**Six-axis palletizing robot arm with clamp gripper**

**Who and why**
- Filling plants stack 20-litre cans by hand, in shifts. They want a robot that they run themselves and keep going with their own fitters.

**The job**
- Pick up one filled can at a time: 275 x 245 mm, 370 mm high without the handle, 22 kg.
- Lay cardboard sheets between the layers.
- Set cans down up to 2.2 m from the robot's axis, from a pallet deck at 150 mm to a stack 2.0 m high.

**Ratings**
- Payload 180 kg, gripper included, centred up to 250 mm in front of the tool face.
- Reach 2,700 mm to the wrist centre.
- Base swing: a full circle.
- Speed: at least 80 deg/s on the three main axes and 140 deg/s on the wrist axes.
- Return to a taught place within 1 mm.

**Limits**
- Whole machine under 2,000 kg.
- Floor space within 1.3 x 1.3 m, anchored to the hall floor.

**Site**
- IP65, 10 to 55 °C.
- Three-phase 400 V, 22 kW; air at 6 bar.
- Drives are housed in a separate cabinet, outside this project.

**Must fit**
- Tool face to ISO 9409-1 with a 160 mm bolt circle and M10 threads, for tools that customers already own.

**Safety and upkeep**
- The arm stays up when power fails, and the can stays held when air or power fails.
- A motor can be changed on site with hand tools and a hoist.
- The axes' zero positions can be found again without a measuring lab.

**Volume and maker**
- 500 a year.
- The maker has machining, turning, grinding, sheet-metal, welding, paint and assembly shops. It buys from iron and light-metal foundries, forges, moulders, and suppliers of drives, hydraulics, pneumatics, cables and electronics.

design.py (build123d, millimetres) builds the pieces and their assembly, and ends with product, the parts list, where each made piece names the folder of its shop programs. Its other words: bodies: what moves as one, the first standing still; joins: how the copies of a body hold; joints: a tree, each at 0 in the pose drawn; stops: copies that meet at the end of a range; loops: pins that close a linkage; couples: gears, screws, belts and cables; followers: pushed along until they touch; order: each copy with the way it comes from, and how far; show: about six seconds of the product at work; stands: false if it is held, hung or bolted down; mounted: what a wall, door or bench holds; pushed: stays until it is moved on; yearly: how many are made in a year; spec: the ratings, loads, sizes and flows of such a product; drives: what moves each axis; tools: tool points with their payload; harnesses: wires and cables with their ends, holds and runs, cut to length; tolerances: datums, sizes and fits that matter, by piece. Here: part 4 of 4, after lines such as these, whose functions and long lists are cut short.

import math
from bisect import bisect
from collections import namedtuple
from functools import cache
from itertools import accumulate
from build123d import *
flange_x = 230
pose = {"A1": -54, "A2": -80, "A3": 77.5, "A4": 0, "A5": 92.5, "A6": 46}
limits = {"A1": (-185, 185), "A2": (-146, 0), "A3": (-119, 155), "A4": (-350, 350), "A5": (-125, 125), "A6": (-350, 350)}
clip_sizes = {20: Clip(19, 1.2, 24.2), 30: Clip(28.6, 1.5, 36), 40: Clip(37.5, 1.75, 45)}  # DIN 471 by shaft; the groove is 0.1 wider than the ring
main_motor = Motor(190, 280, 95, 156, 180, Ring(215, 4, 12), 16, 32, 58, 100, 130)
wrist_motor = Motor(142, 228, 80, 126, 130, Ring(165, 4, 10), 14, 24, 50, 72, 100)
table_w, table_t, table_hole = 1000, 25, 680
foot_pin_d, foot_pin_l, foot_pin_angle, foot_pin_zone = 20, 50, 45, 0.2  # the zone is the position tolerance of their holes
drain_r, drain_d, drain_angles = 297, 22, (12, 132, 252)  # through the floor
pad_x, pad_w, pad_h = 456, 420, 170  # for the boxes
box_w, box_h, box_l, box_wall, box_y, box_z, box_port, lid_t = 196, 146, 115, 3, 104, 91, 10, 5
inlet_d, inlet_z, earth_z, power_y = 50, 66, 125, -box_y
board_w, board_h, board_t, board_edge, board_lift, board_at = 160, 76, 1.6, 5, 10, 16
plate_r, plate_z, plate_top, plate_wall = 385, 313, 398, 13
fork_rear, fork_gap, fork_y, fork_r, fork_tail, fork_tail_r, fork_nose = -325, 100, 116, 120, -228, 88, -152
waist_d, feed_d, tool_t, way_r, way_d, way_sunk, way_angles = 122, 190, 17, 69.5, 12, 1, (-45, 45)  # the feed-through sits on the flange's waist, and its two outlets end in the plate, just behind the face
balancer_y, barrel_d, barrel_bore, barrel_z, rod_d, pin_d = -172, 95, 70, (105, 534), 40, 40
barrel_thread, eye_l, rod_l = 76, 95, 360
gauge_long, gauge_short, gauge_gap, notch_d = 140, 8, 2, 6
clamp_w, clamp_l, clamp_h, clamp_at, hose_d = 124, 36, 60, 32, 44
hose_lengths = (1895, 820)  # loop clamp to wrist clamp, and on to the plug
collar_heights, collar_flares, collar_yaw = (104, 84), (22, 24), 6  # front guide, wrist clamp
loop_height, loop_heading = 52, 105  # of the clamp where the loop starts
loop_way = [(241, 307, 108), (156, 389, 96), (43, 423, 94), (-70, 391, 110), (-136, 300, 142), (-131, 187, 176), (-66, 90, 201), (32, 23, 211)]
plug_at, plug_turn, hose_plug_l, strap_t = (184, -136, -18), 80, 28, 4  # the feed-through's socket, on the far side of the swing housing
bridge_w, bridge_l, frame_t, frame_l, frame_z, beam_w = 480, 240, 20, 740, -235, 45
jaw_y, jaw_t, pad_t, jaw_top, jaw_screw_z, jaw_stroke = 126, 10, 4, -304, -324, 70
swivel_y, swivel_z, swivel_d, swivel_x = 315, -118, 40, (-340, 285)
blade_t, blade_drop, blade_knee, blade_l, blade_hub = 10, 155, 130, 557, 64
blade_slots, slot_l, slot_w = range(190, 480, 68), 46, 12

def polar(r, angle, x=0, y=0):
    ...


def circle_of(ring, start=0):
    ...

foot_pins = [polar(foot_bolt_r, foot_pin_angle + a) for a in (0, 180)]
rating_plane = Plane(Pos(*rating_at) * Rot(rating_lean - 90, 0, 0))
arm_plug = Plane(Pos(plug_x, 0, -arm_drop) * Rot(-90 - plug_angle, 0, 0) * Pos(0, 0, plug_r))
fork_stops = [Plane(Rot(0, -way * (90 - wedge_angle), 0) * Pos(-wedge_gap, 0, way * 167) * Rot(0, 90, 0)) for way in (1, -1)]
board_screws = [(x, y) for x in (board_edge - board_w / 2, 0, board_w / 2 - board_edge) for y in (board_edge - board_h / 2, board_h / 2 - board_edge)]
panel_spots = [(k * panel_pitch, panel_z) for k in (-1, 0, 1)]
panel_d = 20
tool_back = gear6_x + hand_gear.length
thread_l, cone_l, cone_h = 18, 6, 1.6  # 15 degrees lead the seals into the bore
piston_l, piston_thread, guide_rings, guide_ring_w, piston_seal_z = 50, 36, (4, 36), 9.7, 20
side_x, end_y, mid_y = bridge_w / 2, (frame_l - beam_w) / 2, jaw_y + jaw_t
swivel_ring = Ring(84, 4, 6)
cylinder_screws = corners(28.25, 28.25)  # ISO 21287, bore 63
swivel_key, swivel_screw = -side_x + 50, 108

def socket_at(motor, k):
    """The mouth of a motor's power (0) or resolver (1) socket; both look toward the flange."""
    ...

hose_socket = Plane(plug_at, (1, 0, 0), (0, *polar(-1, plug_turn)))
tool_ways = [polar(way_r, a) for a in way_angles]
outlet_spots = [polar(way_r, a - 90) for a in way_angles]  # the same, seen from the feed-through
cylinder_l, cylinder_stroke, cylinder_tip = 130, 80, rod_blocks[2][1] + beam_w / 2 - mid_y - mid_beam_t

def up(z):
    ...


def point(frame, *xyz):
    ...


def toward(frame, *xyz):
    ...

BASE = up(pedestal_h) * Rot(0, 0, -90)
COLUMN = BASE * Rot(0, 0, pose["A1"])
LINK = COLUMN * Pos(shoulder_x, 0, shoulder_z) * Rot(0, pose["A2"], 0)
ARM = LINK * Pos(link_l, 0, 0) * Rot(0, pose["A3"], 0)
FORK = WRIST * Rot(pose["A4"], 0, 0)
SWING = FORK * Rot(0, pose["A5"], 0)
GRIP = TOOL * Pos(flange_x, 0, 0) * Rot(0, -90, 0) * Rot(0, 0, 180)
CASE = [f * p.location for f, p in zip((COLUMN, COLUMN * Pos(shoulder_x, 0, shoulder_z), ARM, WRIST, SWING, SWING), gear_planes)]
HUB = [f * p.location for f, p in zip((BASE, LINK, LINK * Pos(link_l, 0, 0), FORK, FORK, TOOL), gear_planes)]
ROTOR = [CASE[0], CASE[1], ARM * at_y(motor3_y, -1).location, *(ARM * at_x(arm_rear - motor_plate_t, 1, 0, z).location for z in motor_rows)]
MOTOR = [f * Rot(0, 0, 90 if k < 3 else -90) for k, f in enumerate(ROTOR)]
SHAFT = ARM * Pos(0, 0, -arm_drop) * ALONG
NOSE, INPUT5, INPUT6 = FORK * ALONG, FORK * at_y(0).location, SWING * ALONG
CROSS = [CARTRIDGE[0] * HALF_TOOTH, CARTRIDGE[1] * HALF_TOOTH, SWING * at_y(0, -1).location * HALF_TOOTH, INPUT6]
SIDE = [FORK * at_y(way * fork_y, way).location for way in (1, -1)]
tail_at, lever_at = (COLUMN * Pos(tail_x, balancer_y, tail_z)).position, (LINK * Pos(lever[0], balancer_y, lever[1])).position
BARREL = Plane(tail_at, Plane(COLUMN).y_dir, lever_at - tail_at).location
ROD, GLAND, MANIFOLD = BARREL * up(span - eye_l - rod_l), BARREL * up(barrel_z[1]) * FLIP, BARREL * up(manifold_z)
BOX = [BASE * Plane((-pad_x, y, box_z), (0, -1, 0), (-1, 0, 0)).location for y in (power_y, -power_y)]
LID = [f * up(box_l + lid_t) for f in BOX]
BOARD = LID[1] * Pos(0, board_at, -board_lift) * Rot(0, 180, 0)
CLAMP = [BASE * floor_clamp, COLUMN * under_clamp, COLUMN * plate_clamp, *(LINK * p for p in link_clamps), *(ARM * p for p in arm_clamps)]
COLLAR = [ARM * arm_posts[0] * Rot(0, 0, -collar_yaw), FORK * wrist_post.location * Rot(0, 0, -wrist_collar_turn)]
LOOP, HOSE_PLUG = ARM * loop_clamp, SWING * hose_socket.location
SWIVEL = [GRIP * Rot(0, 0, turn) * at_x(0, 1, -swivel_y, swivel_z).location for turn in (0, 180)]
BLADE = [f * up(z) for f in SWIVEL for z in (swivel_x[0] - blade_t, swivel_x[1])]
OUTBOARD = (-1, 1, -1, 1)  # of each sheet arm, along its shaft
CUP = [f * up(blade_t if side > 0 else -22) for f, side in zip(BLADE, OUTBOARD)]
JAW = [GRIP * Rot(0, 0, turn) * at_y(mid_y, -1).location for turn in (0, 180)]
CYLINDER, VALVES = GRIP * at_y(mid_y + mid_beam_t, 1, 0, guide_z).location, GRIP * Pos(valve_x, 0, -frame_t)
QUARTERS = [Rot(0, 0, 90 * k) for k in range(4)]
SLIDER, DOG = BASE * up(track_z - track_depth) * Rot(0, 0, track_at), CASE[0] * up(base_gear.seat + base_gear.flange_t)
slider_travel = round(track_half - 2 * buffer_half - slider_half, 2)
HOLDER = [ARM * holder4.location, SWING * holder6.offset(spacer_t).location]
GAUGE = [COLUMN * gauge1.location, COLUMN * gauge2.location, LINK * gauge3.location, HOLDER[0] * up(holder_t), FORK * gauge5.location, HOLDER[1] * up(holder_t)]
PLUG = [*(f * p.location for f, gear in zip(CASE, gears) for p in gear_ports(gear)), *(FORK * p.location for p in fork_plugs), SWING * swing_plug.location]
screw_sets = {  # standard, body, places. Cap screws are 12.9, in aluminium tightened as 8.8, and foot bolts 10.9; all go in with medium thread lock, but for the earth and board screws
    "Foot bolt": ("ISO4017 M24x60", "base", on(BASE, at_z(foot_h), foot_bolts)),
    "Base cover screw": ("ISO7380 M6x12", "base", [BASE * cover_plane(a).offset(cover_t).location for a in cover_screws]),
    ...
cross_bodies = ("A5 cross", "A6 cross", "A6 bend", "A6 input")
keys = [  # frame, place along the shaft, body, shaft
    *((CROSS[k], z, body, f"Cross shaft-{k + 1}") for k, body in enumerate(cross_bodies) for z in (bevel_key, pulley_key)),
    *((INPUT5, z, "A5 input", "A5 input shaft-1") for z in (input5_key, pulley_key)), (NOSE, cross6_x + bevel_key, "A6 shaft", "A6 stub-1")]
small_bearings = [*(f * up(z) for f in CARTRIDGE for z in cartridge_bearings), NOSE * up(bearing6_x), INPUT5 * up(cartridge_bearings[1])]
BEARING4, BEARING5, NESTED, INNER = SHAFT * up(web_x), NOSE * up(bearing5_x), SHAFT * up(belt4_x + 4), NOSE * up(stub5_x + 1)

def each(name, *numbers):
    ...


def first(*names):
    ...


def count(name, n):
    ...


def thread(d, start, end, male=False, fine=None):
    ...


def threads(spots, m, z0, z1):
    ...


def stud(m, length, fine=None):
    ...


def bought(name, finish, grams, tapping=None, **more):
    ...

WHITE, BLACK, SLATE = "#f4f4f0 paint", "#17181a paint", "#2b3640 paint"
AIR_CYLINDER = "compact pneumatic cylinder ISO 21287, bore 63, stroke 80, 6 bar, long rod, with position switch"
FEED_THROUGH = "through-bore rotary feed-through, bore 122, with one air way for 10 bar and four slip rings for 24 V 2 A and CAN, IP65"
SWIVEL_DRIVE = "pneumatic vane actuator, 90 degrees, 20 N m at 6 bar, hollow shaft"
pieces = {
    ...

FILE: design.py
    "Shim": bought("shim pack 20 x 26, 1 mm, picked to set the backlash", "steel", 2),
    "Tube shim": bought("shim pack 30 x 37, 3 mm, picked to set the backlash", "steel", 9),
    "Stop buffer": bought("polyurethane spring 26 x 20, 92 Shore A", "#b8452a rubber", 12, material="TPU"),
    "Shoulder buffer": bought("stop buffer 70 x 95, polyurethane on a steel pin, M24 10.9", WHITE, 1900, stud(24, 36), material="steel"),
    "Wrist buffer": bought("stop buffer 35 x 10, polyurethane on a steel disc, M8", "black rubber", 45, stud(8, 12), material="steel"),
    "Elbow buffer": bought("stop buffer 40 x 26, polyurethane on a steel pin, M20", "#8d9194 paint", 210, stud(20, 30), material="steel"),
    "Gauge cartridge": bought("zeroing gauge cartridge M12 x 140, with sprung pin and cap", "zinc steel", 130, stud(12, 12)),
    "Wrist gauge cartridge": bought("zeroing gauge cartridge M8 x 8, with sprung pin and cap", "zinc steel", 15, stud(8, gauge_short)),
    "O-ring": bought("O-ring 64.6 x 3 NBR", "black rubber", 2, material="rubber NBR"),
    "Rod seal": bought("hydraulic rod seal 40 x 50 x 8, polyurethane U-cup, 400 bar", "blue rubber", 6, material="TPU"),
    "Piston seal": bought("hydraulic piston seal 70 x 60 x 8, polyurethane U-cup, 400 bar", "blue rubber", 8, material="TPU"),
    "Guide ring": bought("piston guide band 9.5 x 1.5, filled PTFE, cut from the roll", "#5a4632 plastic", 8, material="PTFE", flexible=True),
    "Rod bush": bought("wrapped PTFE-lined bush 40 x 44 x 20", "bronze", 40),
    "Wiper": bought("metal-cased rod wiper 40 x 50 x 7, polyurethane", "blue rubber", 10, material="TPU"),
    "Breather": bought("sintered bronze breather M6", "bronze", 5, stud(6, 6)),
    "Rod end": bought("hydraulic rod end with plain bearing, bore 40 H7, M30x2", BLACK, 1300, [thread(30, (0, 0, eye_l), (0, 0, eye_l - 38), fine=2)]),
    "Accumulator": bought("nitrogen piston accumulator 0.95 l, bore 60, 250 bar", BLACK, 7500, stud(20, 16, 1.5)),
    "Pressure gauge": bought("pressure gauge 250 bar, M12x1.5", "stainless steel", 150, stud(12, 10, 1.5)),
    "Charging valve": bought("test coupling M12x1.5", "zinc steel", 35, stud(12, 10, 1.5)),
    **{name: bought(f"circlip DIN 471 {d} x {clip_sizes[d].t}", "blackened steel", grams, flexible=d > 20, material="spring steel")
       for name, d, grams in (("Circlip", pin_d, 6), ("Gear circlip", 20, 1.3), ("Tube circlip", 30, 3.3))},
    "Hose clamp": bought("twin conduit clamp", "black plastic", 130, material="PA6"),
    "Floor clamp": bought("twin conduit clamp with a captive nut M10", "black plastic", 140, threads([(0, 0)], 10, clamp_h - 14, clamp_h), material="PA6"),
    "Front collar": bought("sliding hose guide with flared mouths, on a long swivel post, M12", "black plastic", 260, stud(12, 16)),
    "Return spring": bought("return spring of a hose pack, wire 3, 51 across, 1500 free", "blackened steel", 380, material="spring steel", flexible=True),
    "Wrist collar": bought("hose clamp with flared mouths, on a swivel post, M12", "black plastic", 170, stud(12, 16)),
    "Loop guide": bought("waisted hose fender on a post, M12", "black plastic", 170, stud(12, 16)),
    "Feed-through stator": bought(FEED_THROUGH, BLACK, 750, [thread(32, point(hose_socket.location), point(hose_socket.location, 0, 0, -12), fine=1.5)]),
    "Feed-through rotor": bought(FEED_THROUGH, BLACK, 900, [thread(8, (*p, flange_x - way_sunk), (*p, flange_x - way_sunk - 10), fine=1) for p in outlet_spots]),
    "Air extension": bought("air extension with M8x1 stud, 12 across, 33 long", "nickel", 25, stud(8, 8, 1)),
    "Bus extension": bought("connector extension M8x1 to M12, four contacts, 12 across, 33 long", "nickel", 20, stud(8, 8, 1)),
    "Hose plug": bought("hybrid conduit plug with four contacts and an air coupling, ring nut M32x1.5", "black plastic", 90, stud(32, 10, 1.5)),
    "Loop clamp": bought("hose clamp collar with a spring seat, on a post, M12", "black plastic", 95, stud(12, 16)),
    "Power socket": bought("heavy-duty bulkhead connector 24B, 36 poles, 690 V 40 A", "#8d9194 paint", 450),
    "Data socket": bought("M23 panel socket, 12 poles", "nickel", 60, stud(panel_d, 16, 1.5)),
    "Air inlet": bought("bulkhead air coupling M20x1.5", "nickel", 60, stud(panel_d, 16, 1.5)),
    "Panel nut": bought("lock nut M20x1.5", "nickel", 6, [thread(panel_d, (0, 0, 4), (0, 0, 0), fine=1.5)]),
    "Standoff": {"bought": f"STANDOFF M3x{board_lift}"},
    "Earth washer": {"bought": "ISO7089 M6"},
    "Foot pin": {"bought": "ISO2338 20x50"},
    "Diamond pin": bought("diamond locating pin, hardened, shank 20 m6 x 25, head 20 f7 x 25, lands 3", "steel", 94),
    "Tool pin": {"bought": "ISO2338 10x24"},
    "Guide bush": bought("sintered bronze bush 25 x 32 x 30", "bronze", 65),
    "Swivel bush": bought("wrapped plain bush 40 x 44 x 20", "bronze", 40),
    "Air cylinder": bought(AIR_CYLINDER, "aluminium", 1000, threads(cylinder_screws, 8, 0, 17)),
    "Air cylinder rod": bought(AIR_CYLINDER, "chrome", 750, threads([(0, 0)], 10, cylinder_tip, cylinder_tip + 22)),
    "Swivel drive": bought(SWIVEL_DRIVE, "#4a4c48 paint", 1400, threads(circle_of(swivel_ring, 45), 6, 0, 13)),
    "Swivel hub": bought(SWIVEL_DRIVE, "steel", 900, [thread(6, (0, 27, swivel_screw), (0, swivel_d / 2 - 1, swivel_screw))]),
    "Valve terminal": bought("valve terminal 24 V, latching valves, non-return valve in the supply, vacuum ejector and vacuum switch", "#303236 plastic", 1300),
    "Cup holder": bought("suction cup holder with hose port", "#33488c paint", 90),
    "Suction cup": bought("bellows suction cup 50", "#6cbf3a rubber", 15, material="TPU"),
    "Jerrycan": bought("jerrycan 20 l, filled", "white plastic", 22000, material="HDPE", prop=True),
    **{name: {"bought": standard} for name, (standard, body, places) in screw_sets.items()},
    **{name: {"bought": screw_sets[name][0], "finish": WHITE} for name in ("Wrist cover screw", "A4 case screw", "A5 case screw", "A6 case screw")},  # painted over with the wrist
}
pieces["Barrel"]["threads"] = [thread(barrel_thread, (0, 0, z), (0, 0, z + way * thread_l), fine=2) for z, way in zip(barrel_z, (1, -1))]
pieces["Gland"]["threads"] = [thread(barrel_thread, (0, 0, 5), (0, 0, thread_l), True, 2)]
pieces["Cylinder foot"]["threads"] = [*pieces["Gland"]["threads"], thread(30, (0, 0, -15), (0, 0, -45), True, 2)]
pieces["Piston"]["threads"] = [thread(30, (0, 0, piston_l), (0, 0, piston_l - piston_thread), fine=2)]
pieces["Piston rod"]["threads"] = [thread(30, (0, 0, -5), (0, 0, -34), True, 2), thread(30, (0, 0, rod_l + 5), (0, 0, rod_l + 34), True, 2)]


def casing(size, k=1):
    """What stands still with a reducer's case."""
    return [f"{size} reducer case-{k}", *each(f"{size} output bearing", 2 * k - 1, 2 * k), f"{size} output seal-{k}", *([] if size in ("Wrist", "Hand") else [f"{size} input seal-{k}"])]


def reducer(size, drive, k=1):
    return [*casing(size, k), f"{size} reducer carrier-{k}", f"{drive}-1"]


def stator(size, k):
    return [f"{size} {part}-{k}" for part in ("stator", "brake", "resolver")]


def motor(size, k):
    return [*stator(size, k), f"{size} rotor-{k}"]


def bearing(size, k=1):
    return [f"Bearing {size} inner-{k}", f"Bearing {size} outer-{k}"]


def cross_set(k):
    return [f"Cross shaft-{k}", f"Bevel gear-{k}", f"Wrist pulley-{k}" if k < 4 else "Hand eccentric-1", f"Shim-{k}",
            *each("Bearing 6004 inner", 2 * k - 1, 2 * k), *each("Gear circlip", 2 * k - 1, 2 * k)]


def sheet_set(k):
    return [f"Swivel shaft-{k}", f"Swivel key-{k}", f"Swivel hub-{k}", *(c for name in ("Sheet arm", "Arm hub", "Cup holder", "Suction cup") for c in each(name, 2 * k - 1, 2 * k))]


bodies = {
    "base": first("Base", "Base reducer carrier", "Floor clamp", "Centre plug"),
    "trailing stop": ["Stop slider-1"],
    "column": [*first("Column", "Slot cover", "Tail pin", "Stop dog", "Rating plate"), *casing("Base"), *casing("Main"), *stator("Main", 1), *stator("Main", 2), *count("Shoulder buffer", 2),
               *count("Hose clamp", 2), *count("Gauge cartridge", 2), *count("Oil plug", 3)],
    "link": [*first("Link arm", "Main reducer carrier", "Elbow reducer carrier", "Elbow plug", "Lever pin", "Circlip", "Vent cap"), *count("Elbow buffer", 2), "Centre plug-2", "Gauge cartridge-3",
             *each("Cap", 1, 2), *each("Hose clamp", 3, 4)],
    "arm": [*first("Forearm", "Motor plate", "A4 input seal", "Bearing 6913 outer", "Small cap", "Front collar", "Loop guide", "Loop clamp", "Return spring", "Gauge holder", "Wrist gauge cartridge"), "Cap-3",
            *casing("Elbow"), *casing("Wrist"), *stator("Main", 3), *(c for k in (1, 2, 3) for c in stator("Wrist", k)), *count("Arm belt", 2), *count("Motor washer", 8),
            *each("Hose clamp", 5, 6), *each("Oil plug", 4, 5)],
    "fork": [*first("Wrist fork", "Wrist collar", "A5 belt", "A6 belt", "Nose lid", "Input flange", "Bearing 3006 outer", "Bearing 6014 inner"), *count("Wrist reducer carrier", 2), "Wrist gauge cartridge-2",
             *count("Wrist cover", 2), *count("Wrist buffer", 2), *count("Idler", 2), *count("Cartridge", 3), *count("Shaft seal", 4), *each("Oil plug", 6, 7),
             *count("Bearing 6004 outer", 6), *each("Bearing 6004 outer", 9, 10)],
    "swing": [*first("Swing housing", "Bearing 6014 outer", "Swing seal", "Feed-through stator", "Hose plug"), *casing("Wrist", 2), *casing("Hand"), "Cartridge-4", *each("Bearing 6004 outer", 7, 8),
              "Oil plug-8", "Gauge holder-2", "Gauge spacer-1", "Wrist gauge cartridge-3"],
    "tool": [*first("Tool flange", "Bridge", "Centring ring", "Tool pin", "Feed-through rotor", "Air extension", "Bus extension", "Floor sheet", "Mid beam", "Fixed jaw", "Jaw pad", "Air cylinder", "Valve terminal", "Jerrycan"),
             "Hand reducer carrier-1", *count("Side plate", 2), *count("End beam", 2), *count("Guide rod", 2), *count("Rod block", 2), *count("Swivel drive", 2), *count("Swivel bush", 4)],
    "jaw": [*first("Carriage", "Moving jaw", "Air cylinder rod"), "Jaw pad-2", "Rod block-3", *count("Bush block", 2), *count("Guide bush", 4)],
    "sheet arms 1": sheet_set(1),
    "sheet arms 2": sheet_set(2),
    "barrel": [*first("Barrel", "Cylinder foot", "Breather", "Gland", "Rod seal", "Rod bush", "Wiper", "Rod end", "Manifold", "Pressure gauge", "Charging valve"),
               *count("O-ring", 2), *count("Accumulator", 2)],
    "rod": [*first("Piston rod", "Piston", "Piston seal"), *count("Guide ring", 2), "Rod end-2"],
    **{f"A{k} rotor": [f"Main rotor-{k}", f"{size} input gear-1", f"Sealing washer-{k}"] for k, size in enumerate(("Base", "Main", "Elbow"), 1)},
    "A4 rotor": ["Wrist rotor-1", "A4 motor pulley-1"],
    "A5 rotor": ["Wrist rotor-2", "A5 motor pulley-1"],
    "A4 shaft": first("A4 shaft", "A4 pulley", "Splined eccentric", "A5 stub seal", "Bearing 6913 inner", "Bearing 6910 outer"),
    "A5 shaft": first("A5 shaft", "A5 pulley", "A5 sleeve", "A5 stub", "Stub key", "Tube bevel gear", "Tube shim", "Tube circlip", "A6 stub seal", "Bearing 3006 inner", "Bearing 6910 inner", "Bearing 6803 outer"),
    "A6 shaft": [*first("A6 shaft", "A6 sleeve", "A6 stub", "Coupling", "Coupling key", "Bearing 6803 inner"), "Wrist rotor-3", "Bevel gear-5", "Shim-5", "Bearing 6004 inner-9"],
    **{body: cross_set(k) for k, body in enumerate(cross_bodies, 1)},
    "A5 input": ["A5 input shaft-1", "Wrist pulley-4", "Wrist eccentric-1", "Bearing 6004 inner-10"],
}
for name, (standard, body, places) in screw_sets.items():
    for k in range(len(places)):
        bodies[body if isinstance(body, str) else body[k]].append(f"{name}-{k + 1}")
for k, (*_, body, shaft) in enumerate(keys, 1):
    bodies[body].append(f"Key-{k}")

welds = [*((f"Leg-{k}", other) for k in (1, 2, 3, 4) for other in (f"Sole-{k}", "Table-1", f"Rail-{k}", f"Rail-{(k + 2) % 4 + 1}", f"Brace-{2 * k - 1}", f"Brace-{(2 * k + 5) % 8 + 1}")),
         *((f"Rail-{k}", other) for k in (1, 2, 3, 4) for other in ("Table-1", f"Brace-{2 * k - 1}", f"Brace-{2 * k}")), ("Manifold-1", "Barrel-1")]
presses = [*((f"Key-{k}", shaft) for k, (*_, shaft) in enumerate(keys, 1)),  # P9 seats, drawn at the key's width
           first("Stub key", "A5 stub"), first("Coupling key", "A6 shaft"), *zip(count("Swivel key", 2), count("Swivel shaft", 2)),
           *zip(count("Bearing 6004 inner", 10), [*sorted(2 * count("Cross shaft", 4)), *first("A6 stub", "A5 input shaft")]),
           first("Bearing 3006 inner", "A5 stub"), first("Bearing 6913 inner", "A4 pulley"), first("Bearing 6910 inner", "A5 pulley"), first("A4 shaft", "A4 pulley"), first("A5 shaft", "A5 pulley"),
           *zip(count("Wrist rotor", 3), first("A4 motor pulley", "A5 motor pulley", "Coupling")), *zip(count("Shaft seal", 4), [*count("Cartridge", 3), "Input flange-1"]),
           first("A4 input seal", "Wrist reducer case"), first("A5 stub seal", "Splined eccentric"), first("A6 stub seal", "A5 stub"), first("Swing seal", "Swing housing"),
           first("Small cap", "Forearm"), first("Vent cap", "Link arm"), *zip(count("Cap", 3), first("Link arm", "Link arm", "Forearm")),
           first("Rod bush", "Gland"), first("Wiper", "Gland"), first("Piston seal", "Piston"), first("Return spring", "Loop clamp"), first("Centring ring", "Bridge"), first("Tool pin", "Tool flange"),
           *((c, "Table-1") for c in first("Foot pin", "Diamond pin")), *((c, "Data lid-1") for c in count("Standoff", len(board_screws))),
           *zip(count("Guide bush", 4), 2 * count("Bush block", 2)), *zip(count("Swivel bush", 4), each("Side plate", 1, 1, 2, 2)), *zip(count("Suction cup", 4), count("Cup holder", 4))]
bonds = [*zip(count("Bearing 6004 outer", 10), [*sorted(2 * count("Cartridge", 4)), *first("Nose lid", "Input flange")]),  # retaining compound; keys and splines carry the torque
         first("Bearing 3006 outer", "Wrist fork"), first("Bearing 6913 outer", "Forearm"), first("Bearing 6910 outer", "A4 pulley"), first("Bearing 6014 outer", "Swing housing"),
         first("Bearing 6803 outer", "A5 stub"), *zip(count("Bevel gear", 5), [*count("Cross shaft", 4), "A6 stub-1"]), first("Tube bevel gear", "A5 stub"),
         first("A5 sleeve", "A5 shaft"), first("A6 sleeve", "A6 shaft"), first("Coupling", "A6 shaft"), first("Piston", "Piston rod"),
         ("Jaw pad-1", "Fixed jaw-1"), ("Jaw pad-2", "Moving jaw-1"), first("Rating plate", "Column"), *((c, "Base-1") for c in count("Stop buffer", 2))]  # contact adhesive
joins = [[*pair, kind] for kind, pairs in (("weld", welds), ("press", presses), ("glue", bonds)) for pair in pairs]


def hinge(name, parent, child, frame, *axis, **more):
    return {"name": name, "type": "hinge", "on": parent, "moves": child, "at": point(frame), "axis": toward(frame, *axis), **more}


def main_axis(name, parent, child, frame, *axis):
    return hinge(name, parent, child, frame, *axis, range=[end - pose[name] for end in limits[name]])


joints = [main_axis("A1", "base", "column", BASE * up(plate_z), 0, 0, 1), main_axis("A2", "column", "link", LINK, 0, 1, 0), main_axis("A3", "link", "arm", ARM, 0, 1, 0),
          main_axis("A4", "arm", "fork", FORK * Pos(fork_rear, 0, 0), 1, 0, 0), main_axis("A5", "fork", "swing", FORK, 0, 1, 0),
          main_axis("A6", "swing", "tool", SWING * Pos(tool_back, 0, 0), 1, 0, 0),
          {"name": "grip", "type": "slide", "on": "tool", "moves": "jaw", "at": point(CYLINDER), "axis": toward(GRIP, 0, -1, 0), "range": [0, jaw_stroke]},  # with no can it shuts 10 further
          *(hinge(f"sheet arms {k}", "tool", f"sheet arms {k}", f, 0, 0, -1, range=[0, 90]) for k, f in enumerate(SWIVEL, 1)),  # one pair after the other: their cups' ways cross
          hinge("trailing stop", "base", "trailing stop", SLIDER, range=[-slider_travel, slider_travel], lifts_off=True),
          hinge("balancer pivot", "column", "barrel", BARREL, 1, 0, 0),
          {"name": "balancer stroke", "type": "slide", "on": "barrel", "moves": "rod", "at": point(GLAND), "axis": toward(BARREL)},
          *(hinge(f"A{k + 1} rotor", "column" if k < 2 else "arm", f"A{k + 1} rotor", ROTOR[k]) for k in range(5)),
          *(hinge(name, parent, name, frame) for name, parent, frame in (
              ("A4 shaft", "arm", BEARING4), ("A5 shaft", "fork", BEARING5), ("A6 shaft", "fork", small_bearings[8]), ("A5 cross", "fork", small_bearings[0]),
              ("A6 cross", "fork", small_bearings[2]), ("A6 bend", "swing", small_bearings[4]), ("A5 input", "fork", small_bearings[9]), ("A6 input", "swing", small_bearings[6])))]


def reduces(follows, drive, ratio, *between):
    return {"follows": follows, "drive": drive, "ratio": ratio, "between": list(between), "unit": True}


# Each ratio holds with the other axes at rest. A4 also turns the A5 and A6 trains, and A5 the A6 train; the controller makes up for it
couples = [reduces("A1 rotor", "A1", 201, "Base input gear-1", "Base reducer carrier-1"), reduces("A2 rotor", "A2", -201, "Main input gear-1", "Main reducer carrier-1"),
           reduces("A3 rotor", "A3", 201, "Elbow input gear-1", "Elbow reducer carrier-1"), reduces("A4 shaft", "A4", -89, "Splined eccentric-1", "Wrist reducer carrier-1"),
           reduces("A5 input", "A5", 90, "Wrist eccentric-1", "Wrist reducer case-2"), reduces("A6 input", "A6", -89, "Hand eccentric-1", "Hand reducer carrier-1"),
           {"follows": "A4 rotor", "drive": "A4 shaft", "between": first("A4 motor pulley", "A4 pulley"), "belt": "Arm belt-1"},
           {"follows": "A5 cross", "drive": "A5 input", "between": each("Wrist pulley", 1, 4), "belt": "A5 belt-1"},
           {"follows": "A5 shaft", "drive": "A5 cross", "ratio": 1, "between": first("Tube bevel gear", "Bevel gear")},
           {"follows": "A5 rotor", "drive": "A5 shaft", "between": first("A5 motor pulley", "A5 pulley"), "belt": "Arm belt-2"},
           {"follows": "A6 bend", "drive": "A6 input", "ratio": -1, "between": each("Bevel gear", 3, 4)},
           {"follows": "A6 cross", "drive": "A6 bend", "between": each("Wrist pulley", 2, 3), "belt": "A6 belt-1"},
           {"follows": "A6 shaft", "drive": "A6 cross", "ratio": -1, "between": each("Bevel gear", 5, 2)}]


def put(copies, frame=None, travel=60, way=(0, 0, 1)):
    """It comes along that axis of the frame; a negative travel turns the way round."""
    step = {"put": [copies] if isinstance(copies, str) else copies}
    return step if frame is None else {**step, "from": toward(frame, *(math.copysign(1, travel) * v for v in way)), "travel": abs(travel)}


def led(copies, frame, *moves):
    return {"put": [copies], "path": [[round(v, 3) for v in (frame * Pos(*m)).position - frame.position] for m in moves]}

def fasten(name, *numbers, travel=0):
    """One step for each direction in which these screws go in."""
    standard, body, places = screw_sets[name]
    ways = {}
    for k in numbers or range(1, len(places) + 1):
        ways.setdefault(tuple(round(v, 3) for v in toward(places[k - 1])), []).append(k)
    return [put(each(name, *ks), places[ks[0] - 1], travel or int(standard.split("x")[1]) + 2) for ks in ways.values()]


def sprung_on(*copies):
    return [{"put": [c], "in_place": "opened"} for c in copies]


def group(name, *steps):
    return {"group": name, "steps": list(steps)}


X, Y = (1, 0, 0), (0, 1, 0)


def pulley_steps(k):
    return [group(f"pulley {k}", put(f"Wrist pulley-{k}"), *fasten("Pulley screw", k, travel=25)), put(f"@pulley {k}", (*CROSS[:3], INPUT5)[k - 1], 40)]


def cartridge_steps(k):
    f = CROSS[k - 1]
    return [group(f"cartridge {k}", put(f"Cartridge-{k}"), *([put(f"Shaft seal-{k}", f, 30)] if k < 4 else []),
                  group(f"cross shaft {k}", put(f"Cross shaft-{k}"), put(bearing(6004, 2 * k), f, 45), *sprung_on(f"Gear circlip-{2 * k}")), put(f"@cross shaft {k}", f, 120),
                  put(bearing(6004, 2 * k - 1), f, -45), put(f"Shim-{k}", f, -35), put(each("Key", 2 * k - 1, 2 * k), f, 60, X), put(f"Bevel gear-{k}", f, -40),
                  *sprung_on(f"Gear circlip-{2 * k - 1}")),
            put(f"@cartridge {k}", f, 150), *fasten("Cartridge screw", *range(4 * k - 3, 4 * k + 1), travel=50)]


def plugs(*numbers):
    return [put(f"Oil plug-{k}", PLUG[k - 1], 20) for k in numbers]


def side_steps(k):
    return [put(f"Side plate-{k}"), put(each("Swivel bush", 2 * k - 1, 2 * k), GRIP, 30, X)]


wrist_steps = [
    group("A4 gear", put(reducer("Wrist", "Splined eccentric")), put("A4 input seal-1", SHAFT, -20), put("A5 stub seal-1", SHAFT, 20)), put("@A4 gear", SHAFT, 40), *fasten("A4 case screw"),
    group("fork", put("Wrist fork-1"), *(put(f"Wrist buffer-{k}", FORK * p.location, 20) for k, p in enumerate(fork_stops, 1)), *plugs(6, 7)),
    put("@fork", SHAFT, 20), *fasten("A4 hub screw", travel=460),
    group("A5 stub", put("A5 stub-1"), put("A6 stub seal-1", SHAFT, -20), put(bearing(6803), SHAFT, -20), put(bearing(3006), SHAFT), put("Tube shim-1", SHAFT, 40),
          put("Stub key-1", SHAFT, 30, X), put("Tube bevel gear-1", SHAFT, 40), put("Tube circlip-1", SHAFT, 10)), put("@A5 stub", SHAFT, 510),
    group("nose", put("A6 stub-1"), put("Key-11", SHAFT, 20, X), put("Bevel gear-5", SHAFT, 50), put("Shim-5", SHAFT, 20), put(bearing(6004, 9), SHAFT, 20), put("Nose lid-1", SHAFT, 30)),
    put("@nose", SHAFT, 540), *fasten("Nose screw", travel=310),
    group("swing", put("Swing housing-1"), put(bearing(6014), SWING, -40, Y), put("Swing seal-1", SWING, -20, Y), *cartridge_steps(4), put(reducer("Hand", "Hand eccentric"), INPUT6),
          *fasten("A6 case screw"), put(reducer("Wrist", "Wrist eccentric", 2), CASE[4], 80), *fasten("A5 case screw"), *plugs(8)),
    put("@swing", FORK, 260, X),
    group("A5 input", put("Input flange-1"), put("Shaft seal-4", INPUT5, 30), group("input shaft", put("A5 input shaft-1"), put(bearing(6004, 10), INPUT5, 45)),
          put("@input shaft", INPUT5, 100), put(each("Key", 9, 10), INPUT5, 60, X)),
    put("@A5 input", INPUT5, 120), *cartridge_steps(3), *fasten("A5 hub screw"),
    *cartridge_steps(1), *cartridge_steps(2), *pulley_steps(1), *pulley_steps(2), put("Idler-1", SIDE[0]), put("Idler-2", SIDE[1]), *fasten("Idler screw"),
    put("A5 belt-1", SIDE[0], 40), put("A6 belt-1", SIDE[1], 40), *pulley_steps(3), *pulley_steps(4),
    put("Gauge spacer-1", HOLDER[1], 30), put("Gauge holder-2", HOLDER[1], 30), group("flange", put("Tool flange-1"), put("Tool pin-1", GRIP, -30), put(first("Feed-through rotor", "Feed-through stator"), INPUT6, -80)),
    put("@flange", INPUT6, 110), *fasten("Strap screw"), *fasten("A6 hub screw"), put("Wrist cover-1", SIDE[0]), put("Wrist cover-2", SIDE[1]), *fasten("Wrist cover screw")]
drive_steps = [  # the shafts plug into the wrist from the rear; the belts are led on and gauged through the A6 motor's hole, which is shut last
    group("outer shaft", put("A4 shaft-1"), group("outer pulley", put("A4 pulley-1"), put(bearing(6913), SHAFT, 40)), put("@outer pulley", SHAFT, -60)),
    put("@outer shaft", SHAFT, -950), put("Arm belt-1", SHAFT, -50),
    group("middle shaft", put("A5 shaft-1"), put("A5 sleeve-1", SHAFT, 40), group("middle pulley", put("A5 pulley-1"), put(bearing(6910), SHAFT, 100)), put("@middle pulley", SHAFT, -60)),
    put("@middle shaft", SHAFT, -950), put("Arm belt-2", SHAFT, -50), put("Motor plate-1", SHAFT, -40), *fasten("Motor plate screw"),
    *(step for k, hub, screw in ((1, "A4 motor pulley-1", fasten("Hub screw", 1, travel=20)), (2, "A5 motor pulley-1", fasten("Pulley screw", 5, travel=30)))
      for step in (group(f"wrist motor {k}", put(motor("Wrist", k)), put(hub, SHAFT), *screw), put(f"@wrist motor {k}", SHAFT, -100))),
    put(count("Motor washer", 8), SHAFT, -230), *fasten("Belt motor screw"),
    group("inner shaft", put("A6 shaft-1"), put("A6 sleeve-1", SHAFT, 40), put("Coupling key-1", SHAFT, 20, X), put("Coupling-1", SHAFT, -40), put(motor("Wrist", 3), SHAFT, -60),
          *fasten("Hub screw", 2, travel=20)),
    put("@inner shaft", SHAFT, -1160), *fasten("Wrist motor screw")]
arm_steps = [
    put("Forearm-1"), put(reducer("Elbow", "Elbow input gear"), CASE[2], 280), *fasten("A3 case screw"), *plugs(4, 5), *wrist_steps, *drive_steps,
    put(motor("Main", 3), MOTOR[2], -90), *fasten("A3 motor screw"), put("Sealing washer-3", ROTOR[2], 300), *fasten("Input screw", 3, travel=330), put("Elbow plug-1", HUB[2], 30),
    put("Cap-3", ARM, 30, Y), put("Small cap-1", ARM * arm_plug.location, 30)]


balancer_steps = [  # the seals are stretched or folded into their grooves, not opened, and oil and gas go in once both pins are home
    put("Barrel-1"), put("Manifold-1", BARREL, 100),
    group("piston", put("Piston rod-1"), put("Piston-1", BARREL, -50), *sprung_on("Piston seal-1", *count("Guide ring", 2))), put("@piston", BARREL, -520),
    group("gland", put("Gland-1"), put("Rod bush-1", GLAND, -40), put("Wiper-1", GLAND, -20), *sprung_on("Rod seal-1", "O-ring-2")), put("@gland", BARREL, 140),
    group("foot", put("Cylinder foot-1"), put("Breather-1", BARREL, -50), *sprung_on("O-ring-1")), put("@foot", BARREL, -60), put("Rod end-1", BARREL, -50), put("Rod end-2", BARREL, 50),
    put("Accumulator-1", BARREL, -40), put("Pressure gauge-1", BARREL, -30, X), put("Charging valve-1", BARREL, 30, Y)]
gripper_steps = [
    *side_steps(1),
    group("clamp", put("Mid beam-1"), put(first("Air cylinder", "Air cylinder rod"), CYLINDER, 340), *fasten("Cylinder screw"), put(count("Guide rod", 2), GRIP, -30, Y),
          *fasten("Guide screw", 3, 4), put("Fixed jaw-1", JAW[0], 30), *fasten("Back plate screw"), put("Jaw pad-1", JAW[0], 30),
          group("carriage", put("Carriage-1"),
                *(step for k in (1, 2) for step in (group(f"bush block {k}", put(f"Bush block-{k}"), put(f"Guide bush-{k}", GRIP, 40, Y), put(f"Guide bush-{k + 2}", GRIP, -40, Y)),
                                                    put(f"@bush block {k}", GRIP, 30), *fasten("Block screw", *range(4 * k - 3, 4 * k + 1)))),
                put("Moving jaw-1", GRIP, -30), *fasten("Carriage screw"), put("Rod block-3", GRIP, 60), *fasten("Pull screw"), put("Jaw pad-2", JAW[1], 30)),
          put("@carriage", GRIP, -230, Y), *fasten("Rod screw"),
          group("front beam", put("End beam-1"), put("Floor sheet-1", GRIP, -30), put(count("Rod block", 2), GRIP, -30), *fasten("Hanger screw")),
          put("@front beam", GRIP, -470, Y), *fasten("Guide screw", 1, 2)),
    put("@clamp", GRIP, 30, X), put("End beam-2", GRIP, 500, X),
    *(step for k, f in enumerate(SWIVEL, 1) for step in (
        group(f"swivel {k}", put(f"Swivel shaft-{k}"), put(f"Swivel key-{k}", f, 20, X), put([f"Swivel drive-{k}", f"Swivel hub-{k}"], f, -230), *fasten("Hub screw", 2 + k)),
        put(f"@swivel {k}", GRIP, 620, X))),
    group("side", *side_steps(2)), put("@side", GRIP, 120, X), *fasten("Frame screw", *range(5, 11), *range(15, 21)), *fasten("Swivel drive screw"), *fasten("Floor sheet screw"),
    *(step for k, f in enumerate(BLADE, 1) for step in (
        group(f"sheet arm {k}", put(f"Sheet arm-{k}"), put(f"Cup holder-{k}", f, 30 * OUTBOARD[k - 1]), *fasten("Holder screw", 2 * k - 1, 2 * k), put(f"Suction cup-{k}", f, 30, X)),)),
    *(step for k in (2, 4, 1, 3) for step in (put(f"@sheet arm {k}", BLADE[k - 1], 80 * OUTBOARD[k - 1]), put(f"Arm hub-{k}", BLADE[k - 1], 20 * OUTBOARD[k - 1]),
                                              *fasten("Sheet arm screw", 2 * k - 1, 2 * k)))]
order = [
    put(count("Sole", 4)), put(count("Leg", 4), BASE), *(put(c, BASE, 130) for c in count("Rail", 4)), *(put(each("Brace", 2 * k + 1, 2 * k + 2), q, 200, Y) for k, q in enumerate(QUARTERS)),
    put("Table-1", BASE), put(first("Foot pin", "Diamond pin"), BASE),
    group("foot and column", put("Column-1"), put(reducer("Base", "Base input gear"), CASE[0], 140), *fasten("A1 case screw"), put("Stop dog-1", DOG, 30), *fasten("Dog screw"),
          group("base", put("Base-1"), put(count("Stop buffer", 2), BASE), put("Stop slider-1", BASE)), put("@base", BASE, -100), *fasten("A1 hub screw")),
    put("@foot and column", BASE), *fasten("Foot bolt", travel=260), put(reducer("Main", "Main input gear"), CASE[1], 420), *fasten("A2 case screw"), *plugs(1, 2, 3),
    put(motor("Main", 1), MOTOR[0], -640), put(motor("Main", 2), MOTOR[1], -440), *fasten("Column motor screw"),
    *(step for k in (1, 2) for step in (put(f"Sealing washer-{k}", ROTOR[k - 1], 140), *fasten("Input screw", k, travel=180), put(f"Centre plug-{k}", HUB[k - 1]))),
    put(count("Shoulder buffer", 2), CASE[1]), put("Link arm-1", CASE[1], 300), *fasten("A2 hub screw"),
    put(each("Cap", 1, 2), CASE[1], 30), put([*count("Elbow buffer", 2), "Vent cap-1"], LINK, 50, Y), group("forearm", *arm_steps), put("@forearm", ARM, 200, Y), *fasten("A3 hub screw"),
    group("balancer", *balancer_steps), led("@balancer", BARREL, (0, 260, 0), (-400, 0, -100)), put(first("Tail pin", "Lever pin"), COLUMN, -200, Y), *fasten("Pin screw", travel=50), put("Circlip-1", COLUMN, 20, Y),
    put("Accumulator-2", BARREL, -40),
    put("Gauge holder-1", HOLDER[0], 30), *fasten("Gauge screw"), put("Rating plate-1", COLUMN * rating_plane.location),
    *(put(c, f, 150) for c, f in zip([*count("Gauge cartridge", 3), *count("Wrist gauge cartridge", 3)], GAUGE)), put(first("Front collar", "Loop guide"), ARM, 40),
    put("Wrist collar-1", COLLAR[1], 40), put("Loop clamp-1", ARM, 40), led("Return spring-1", LOOP, (12, 0, 0), (0, 0, 200)), put("Hose plug-1", HOSE_PLUG, 20),
    put(first("Air extension", "Bus extension"), GRIP, -40),
    group("bridge", put("Bridge-1"), put("Centring ring-1", GRIP, 20), put("Valve terminal-1", GRIP, -30), *fasten("Valve screw")),
    put("@bridge", GRIP, -50), *fasten("Tool screw"), group("gripper", *gripper_steps), put("@gripper", GRIP, -100), *fasten("Frame screw", 1, 2, 3, 4, 11, 12, 13, 14),
    put("Earth washer-1", BOX[0], 20), *fasten("Earth screw"), put(count("Cable entry", 2), BOX[0], 40), put(count("Box", 2), BOX[0]),
    led("Floor clamp-1", CLAMP[0], (0, 0, 130), (220, 0, 0)), led("Hose clamp-1", CLAMP[1], (0, 0, 130), (240, 0, 0)), *(put(f"Hose clamp-{k}", CLAMP[k], 30) for k in range(2, 7)),
    *fasten("Floor clamp screw"), *fasten("Clamp screw", 1, travel=400), led("Clamp screw-2", CLAMP[2], (0, 0, 90), (-250, 0, 0)), *fasten("Clamp screw", *range(3, 7)), *fasten("Entry screw"),  # the cable sets lie in the open clamps by now
    group("power lid", put("Power lid-1"), put("Power socket-1", LID[0], 30), *fasten("Socket screw")), put("@power lid", LID[0]),
    group("data lid", put("Data lid-1"), put(count("Standoff", len(board_screws)), LID[1], 20), put([*count("Data socket", 2), "Air inlet-1"], LID[1], 30),
          put(count("Panel nut", 3), LID[1], -30), put("Resolver board-1", BOARD, 30), *fasten("Board screw")), put("@data lid", LID[1]), *fasten("Box screw"),
    put("Slot cover-1", COLUMN, 30), *fasten("Slot cover screw"),
    {**put("Base cover-2", BASE, 500, X), "turn": {"at": point(BASE), "axis": toward(BASE), "angle": 180}}, put("Base cover-1", BASE, 500, X), *fasten("Base cover screw"),
    put("Jerrycan-1", GRIP, -460)]


# ---------------------------------------------------------------- Wiring
# Rails, all from the cabinet, which is left out and whose stop circuit cuts the drives and drops the brakes:
#   400 V, three phases from each of six servo drives, by the power socket: at rated torque 18 A to each of A1 to A3, 7.5 A to each of A4 to A6,
#     and 2.5 times as much for the second that a start takes
#   24 V from the brake outputs, by the power socket: 1.2 A to each brake, on two cores of its motor's cable
#   24 V 0.4 A and RS-485, by Data socket-1, to J7 of the resolver board, which makes 12 V and 3.3 V of it;
#     J1 to J6 excite and read the resolver and the winding thermistor of A1 to A6, each by its own screened cable
#   24 V 1 A and CAN, by Data socket-2 and the feed-through's slip rings, to the valve terminal, which has the valves' drivers, the vacuum switch and the input of the cylinder's switch
#   6 bar of air, by the air inlet and the feed-through, to the valve terminal, and from there to the cylinder, the swivel drives and the cups

duty = 0.75  # the rms current of a palletizing cycle, as a share of the rated one
resolver_pins = ["EXC_P", "SIN{}", "COS{}", "TEMP{}", "EXC_N", "VMID", "VMID", "GND"]  # at the board; twisted pairs lie one above the other
resolver_plug, pair_colours = (10, 1, 11, 8, 7, 2, 12, 9), ("white", "green", "grey", "blue", "brown", "yellow", "pink", "red")
motor_cores = [("U{}", 1, "black"), ("V{}", 2, "brown"), ("W{}", 6, "grey"), ("PE", 3, "green-yellow"), ("BRAKE{}", 4, "red 0.5 mm2"), ("BRAKE{}_0V", 5, "blue 0.5 mm2")]
motors = [(f"Main stator-{k}", main_motor) for k in (1, 2, 3)] + [(f"Wrist stator-{k}", wrist_motor) for k in (1, 2, 3)]


def end(copy, by, frame, at, out, **more):
    return {"on": copy, "by": by, "at": point(frame, *at), "out": toward(frame, *out), **more}


def hold(frame, at, along, **more):
    return {"at": point(frame, *at), "along": toward(frame, *along), **more}


def way(frame, *spots):
    return [point(frame, *p) for p in spots]


def motor_ends(k, plug):
    return {f"A{n}": end(copy, plug, f, socket_at(size, k), (0, 0, 1), keyed="by its length and its marking sleeve") for n, (f, (copy, size)) in enumerate(zip(MOTOR, motors), 1)}


def lane(side):
    """One bore of each twin clamp."""
    return {f"c{k}": hold(f, (side * turn * clamp_at, 0, clamp_h / 2), Y, by=clamp)
            for k, (clamp, f, turn) in enumerate(zip(["Floor clamp-1", *count("Hose clamp", 6)], CLAMP, (1, 1, -1, -1, -1, 1, 1)), 1)}


def conduit(*via, bore=33):
    return {"via": list(via), "cover": f"conduit {bore}"}


def trunk(side, lengths):
    """From the base's floor: a rolling loop round A1, up the slot, a loop under the shoulder, along the link arm, and a loop over the elbow."""
    s, n = side * clamp_at, iter(lengths)
    ring = [(*polar(drain_r + s, a), z) for a, z in ((70, 64), (40, 64), (10, 64), (-20, 64), (-44, 105), (-53, 200), (-44, 298), *((a, 338) for a in range(-20, 101, 30)))]
    return conduit("c1", next(n), *way(BASE, *ring), "c2", next(n), "slot", next(n), "c3",
                   next(n), *way(COLUMN, (230, -330 - s, 450), (370 + s, -395, 560), (425 + s, -405, 780)), "c4", next(n), "c5",
                   next(n), *way(ARM, (-40 + s, -395, -200), (30 + s, -400, 20), (190 + s, -340, 135), (290 + s, -210, 140)), "c6")


motor_harness = {
    "name": "Motor cables", "after": "Hose clamp-6",
    "ends": {"X30": end("Power lid-1", "heavy-duty 37", LID[0], (0, 0, -14), (0, 0, -1), drawn="Power socket-1", amps=40, mm2=6, fitted_in_place=True),
             "earth": end("Base-1", "ring M6", BASE, (-pad_x, power_y, earth_z), (0, -1, 0), row=toward(BOX[0])), **motor_ends(0, "M23 6")},
    "holds": {**lane(-1), "inlet": hold(BASE, (-pad_x + 5, power_y, inlet_z), X), "slot": hold(COLUMN, (*polar(280, 238), 415), (0.85, -0.35, 0.4)), "rear": hold(ARM, (-64, 120, 164), (-1, 0.7, -0.2))},
    "runs": [["X30", 118, "inlet"], conduit("inlet", 622, *way(BASE, (-370, power_y + 10, inlet_z), (-280, 20, 64), (-195, 200, 64)), "c1"),
             trunk(-1, (1880, 270, 224, 960, 397, 1060)), conduit("c6", 248, "c7", 182, "rear"), ["X30", 160, *way(BASE, (-500, power_y - 50, 120)), "earth"],
             ["slot", 450, *way(COLUMN, (-95, -225, 470), (-100, -140, 495), (-130, -50, 495)), "A1"],
             ["slot", 740, *way(COLUMN, (-50, -215, 480), (75, -115, 505), (125, -10, 580), (125, 60, 690)), "A2"],
             ["rear", 405, *way(ARM, (-175, 150, 120), (-195, 155, 30), (-145, 165, -18)), "A3"],
             ["rear", 245, "A4"],
             ["rear", 505, *way(ARM, (-190, 130, 110), (-225, 125, -110)), "A5"],
             ["rear", 350, *way(ARM, (-190, 128, 115), (-225, 115, 20)), "A6"]],
    "wires": [["PE", "X30.37", "earth.1", "4 mm2 green-yellow"]],
    "cables": [{"kind": f"4x{size} + 2x0.5 screened robot cable", "d": d, "from": "X30", "to": f"A{k}",
                "cores": [[net.format(k), str(6 * k - 5 + n), str(pin), colour, (amps, amps, amps, 0, 1.2, 1.2)[n]] for n, (net, pin, colour) in enumerate(motor_cores)]}
               for k, (size, d, amps) in enumerate([(4, 11.9, 18 * duty)] * 3 + [(1, 7.5, 7.5 * duty)] * 3, 1)]}


def panel_end(k):
    return end("Data lid-1", "M23 12", LID[1], (*panel_spots[k - 1], -16), (0, 0, -1), drawn=f"Data socket-{k}", fitted_in_place=True)


def four_cores(*nets):
    return [[net, str(k), str(k), colour, amps] for k, (net, colour, amps) in enumerate(zip(nets, ("brown", "blue", "white", "black"), (1, 1, 0.05, 0.05)), 1)]


tool_cores = four_cores("TOOL_24V", "TOOL_0V", "CAN_H", "CAN_L")
tool_way = [*way(ARM, *loop_way), *way(COLLAR[0], *((x, 0, collar_heights[0]) for x in (-40, 40))), *way(ARM, (420, -65, 192), (600, -90, 150), (720, -112, 118))]
wrist_way = way(FORK, (-205, -240, 80), (-215, -365, -25), (-270, -365, -160), (-245, -255, -215), (-150, -172, -198))
data_harness = {
    "name": "Resolver and tool lines", "after": "Hose clamp-6",
    "ends": {**{f"J{k}": {"board": "Resolver board-1", "ref": f"J{k}", "keyed": "by its marking sleeve"} for k in range(1, 7)}, **motor_ends(1, "M23 12"),
             "X41": panel_end(2), "air": end("Air inlet-1", "fitting", LID[1], (*panel_spots[2], -16), (0, 0, -1)),
             "tool": end("Feed-through stator-1", "heavy-duty 5", HOSE_PLUG, (0, 0, hose_plug_l), (0, 0, 1), drawn="Hose plug-1", fitted_in_place=True)},
    "holds": {**lane(1), "inlet": hold(BASE, (-pad_x + 5, box_y, inlet_z), X), "slot": hold(COLUMN, (*polar(330, 238), 410), (0.85, -0.4, 0.35)),
              "split": hold(CLAMP[5], (clamp_at - 4, 56, clamp_h / 2), (-0.25, 1, 0)), "rear": hold(ARM, (-50, 170, 136), (-1, 0.45, -0.2)),
              "loop": hold(LOOP, (0, 0, loop_height), X, by="Loop clamp-1"), "wrist": hold(COLLAR[1], (0, 0, collar_heights[1]), X, by="Wrist collar-1")},
    "runs": [*([f"J{k}", length, "inlet"] for k, length in enumerate((125, 110, 105, 105, 110, 125), 1)), ["X41", 115, "inlet"], ["air", 127, "inlet"],
             conduit("inlet", 500, *way(BASE, (-385, box_y, inlet_z), (-310, box_y + 40, inlet_z), (-205, 270, 64)), "c1"), trunk(1, (1980, 316, 262, 1010, 413, 1060)),
             conduit("c6", 57, "split", 271, "c7", 168, "rear"),
             ["slot", 370, *way(COLUMN, (-125, -260, 485), (-115, -200, 505), (-119, -110, 520)), "A1"],
             ["slot", 795, *way(COLUMN, (-110, -255, 485), (-30, -130, 660), (30, 0, 745), (130, 100, 760)), "A2"],
             ["rear", 245, *way(ARM, (-125, 180, 105), (-140, 175, 45)), "A3"],
             ["rear", 290, *way(ARM, (-170, 170, 125)), "A4"],
             ["rear", 545, *way(ARM, (-200, 175, 70), (-240, 130, -180)), "A5"],
             ["rear", 390, *way(ARM, (-200, 175, 70), (-240, 130, -20)), "A6"],
             conduit("split", 95, "loop", hose_lengths[0], *tool_way, "wrist", hose_lengths[1], *wrist_way, "tool", bore=26)],
    "cables": [*({"kind": "8x0.14 screened robot cable, twisted pairs", "from": f"J{k}", "to": f"A{k}",
                  "cores": [[net.format(k), str(n), str(pin), colour, 0.05] for n, (net, pin, colour) in enumerate(zip(resolver_pins, resolver_plug, pair_colours), 1)]} for k in range(1, 7)),
               {"kind": "4x0.5 screened robot cable, twisted pairs", "from": "X41", "to": "tool", "cores": tool_cores},
               {"kind": "PU hose 10x7", "d": 10, "from": "air", "to": "tool"}]}
board_lead = {
    "name": "Board lead", "after": "Board screw-6", "ends": {"X31": panel_end(1), "J7": {"board": "Resolver board-1", "ref": "J7"}},
    "runs": [{"via": ["X31", 95, "J7"], "cover": "twisted"}],
    "wires": [[net, f"X31.{a}", f"J7.{b}", f"0.5 mm2 {colour}", 0.4 * amps] for net, a, b, colour, amps in four_cores("+24V", "GND", "RS485_A", "RS485_B")]}


def hose(name, port, to, *via, **holds):
    """From a port of the valve terminal."""
    return {"name": name, "after": "Frame screw-14", "ends": {"valve": end("Valve terminal-1", "fitting", VALVES, (-45, port, -14), (-1, 0, 0)), "user": to}, "holds": holds,
            "runs": [["valve", *via, "user"]], "cables": [{"kind": "PU hose 6x4", "d": 6, "from": "valve", "to": "user"}]}


def vacuum_hose(k, port, length, *spots):
    """It is tied along the top of the sheet arm, through the slots."""
    f, mid, side = BLADE[k - 1], blade_t / 2, OUTBOARD[k - 1]
    ties = {f"t{n}": hold(f, (x, 24 - blade_drop - x / 100, mid), X, tie=f"Sheet arm-{k}") for n, x in enumerate(blade_slots[:4:3], 1)}
    return hose(f"Cup hose {k}", port, end(f"Cup holder-{k}", "fitting", CUP[k - 1], (blade_l - 42, -blade_drop, 11), (-1, 0, 0)),
                length, *way(GRIP, *spots), *way(f, (125, -95, mid)), "t1", 205, "t2", 130, *way(f, (455, 16 - blade_drop, mid + 13 * side)), **ties)


def tool_line(name, k, by, line, length):
    """From an outlet of the feed-through to the valve terminal."""
    return {"name": name, "after": "Tool screw-11", "runs": [["outlet", length, "valve"]], "cables": [{**line, "from": "outlet", "to": "valve"}],
            "ends": {"outlet": end(("Air extension-1", "Bus extension-1")[k], by, GRIP, (*tool_ways[k], -frame_t - 12), (0, 0, -1)),
                     "valve": end("Valve terminal-1", by, VALVES, (24, math.copysign(86, way_angles[k]), -22), (0, 0, -1))}}


gripper_lines = [
    tool_line("Supply hose", 0, "fitting", {"kind": "PU hose 10x7", "d": 10}, 210),
    tool_line("Bus lead", 1, "M12 4", {"kind": "4x0.5 screened cable, twisted pairs", "cores": tool_cores}, 210),
    *(hose(f"Cylinder hose {k}", port, end("Air cylinder-1", "fitting", CYLINDER, (38, 0, z), X), length, *way(GRIP, (90, port + 20, -65), (85, 150 + z / 2, -110), (85, 176 + z, -230)))
      for k, (port, z, length) in enumerate(((8, 20, 395), (24, 110, 455)), 1)),
    *(hose(f"Swivel hose {k}", port, end(f"Swivel drive-{n}", "fitting", SWIVEL[n - 1], (52, 0, z - side_x), X), length, *way(GRIP, spot))
      for k, (n, port, z, length, spot) in enumerate(((1, -56, 20, 450, (-130, -150, -90)), (1, -72, 80, 385, (-80, -160, -85)), (2, 88, 20, 265, (130, 160, -55)), (2, 72, 80, 265, (85, 150, -60))), 1)),
    vacuum_hose(1, -24, 760, (70, -40, -70), (-200, -170, -150), (-290, -205, -165)), vacuum_hose(2, -88, 565, (105, -130, -70), (200, -190, -140), (255, -212, -158)),
    vacuum_hose(3, 56, 605, (98, 90, -62), (200, 185, -150), (290, 205, -165)), vacuum_hose(4, -8, 740, (70, 0, -70), (-170, 60, -150), (-255, 200, -158)),
    {"name": "Switch lead", "after": "Frame screw-14", "runs": [["switch", 358, *way(GRIP, (50, 235, -80), (150, 195, -30)), "input"]],
     "ends": {"switch": end("Air cylinder-1", "lead", CYLINDER, (20, -38, 60), (0, -1, 0)), "input": end("Valve terminal-1", "M8 3", VALVES, (10, 100, -11), Y)},
     "cables": [{"kind": "3x0.14 cable", "d": 3, "from": "switch", "to": "input", "amps": 0.05}]}]
harnesses = [motor_harness, data_harness, board_lead, *gripper_lines]

product = {
    "name": "Six-axis palletizing industrial robot arm with clamp gripper",
    "yearly": 500,
    "pieces": pieces,
    "bodies": bodies,
    "joins": joins,
    "joints": joints,
    "stops": [{"joint": "grip", "at": 0, "between": ["Jaw pad-2", "Jerrycan-1"]}, {"joint": "grip", "at": jaw_stroke, "between": first("Air cylinder rod", "Air cylinder")},
              *({"joint": "trailing stop", "at": way * slider_travel, "between": ["Stop slider-1", c]} for way, c in zip((-1, 1), count("Stop buffer", 2)))],
    "followers": [{"joint": "trailing stop", "between": first("Stop slider", "Stop dog"), "pushed": True}],
    "loops": [{"between": ["rod", "link"], "at": list(lever_at), "axis": toward(LINK, 0, 1, 0)}],
    "couples": couples,
    "drives": [
        {"joint": "A1", "by": ["Main stator-1", "Main rotor-1"], "rated": 5400, "peak": 13500, "speed": 95, "brake": True},
        {"joint": "A2", "by": ["Main stator-2", "Main rotor-2"], "rated": 5400, "peak": 13500, "speed": 95, "brake": True},
        {"joint": "A3", "by": ["Main stator-3", "Main rotor-3"], "rated": 3700, "peak": 9300, "speed": 90, "brake": True},
        {"joint": "A4", "by": ["Wrist stator-1", "Wrist rotor-1"], "rated": 1030, "peak": 2400, "speed": 160, "brake": True},
        {"joint": "A5", "by": ["Wrist stator-2", "Wrist rotor-2"], "rated": 1030, "peak": 2400, "speed": 165, "brake": True, "with": "A4"},
        {"joint": "A6", "by": ["Wrist stator-3", "Wrist rotor-3"], "rated": 800, "peak": 1800, "speed": 230, "brake": True, "with": "A4"},  # and with A5
        {"joint": "grip", "by": first("Air cylinder", "Air cylinder rod"), "rated": 1650, "peak": 1750, "speed": 200},
        *({"joint": f"sheet arms {k}", "by": [f"Swivel drive-{k}", f"Swivel hub-{k}"], "rated": 18, "peak": 20, "speed": 90} for k in (1, 2))],
    "tools": [{"on": "Tool flange-1", "at": point(GRIP), "payload_kg": 180}],  # the gripper's 70 kg are part of these 180
    "tolerances": {name: {"features": [{"at": [*p, table_t / 2], "position": foot_pin_zone} for p in foot_pins]} for name in ("Base", "Table")},
    "harnesses": harnesses,
    "order": order,
    "show": [{"move": {"A1": -14, "A2": 32, "A3": 14, "A5": -46, "A6": -24}, "seconds": 1.6}, {"move": {"grip": jaw_stroke}, "seconds": 0.5},
             {"move": {"grip": 0}, "seconds": 0.5}, {"move": {"A1": 40, "A2": 0, "A3": 0, "A4": 12, "A5": 0, "A6": 20}, "seconds": 1.5},
             {"move": {"A1": 120, "A2": 32, "A3": 14, "A4": 0, "A5": -46, "A6": 20}, "seconds": 1.7},
             {"move": {"A1": 0, "A2": 0, "A3": 0, "A5": 0, "A6": 0}, "seconds": 1.8}],
    "stands": False,
    "mounted": count("Sole", 4),  # by sixteen M20 floor anchors, which aren't drawn
    "spec": {"grams": 1790000,  # the arm's 1,270 kg, and an estimated 450 kg of pedestal and 70 kg of gripper
             "volts": 400, "watts": 22000, "ip": 65, "celsius": [10, 55], "ambient": 55, "loads": [{"in": "Barrel-1", "bar": 160}]},
}
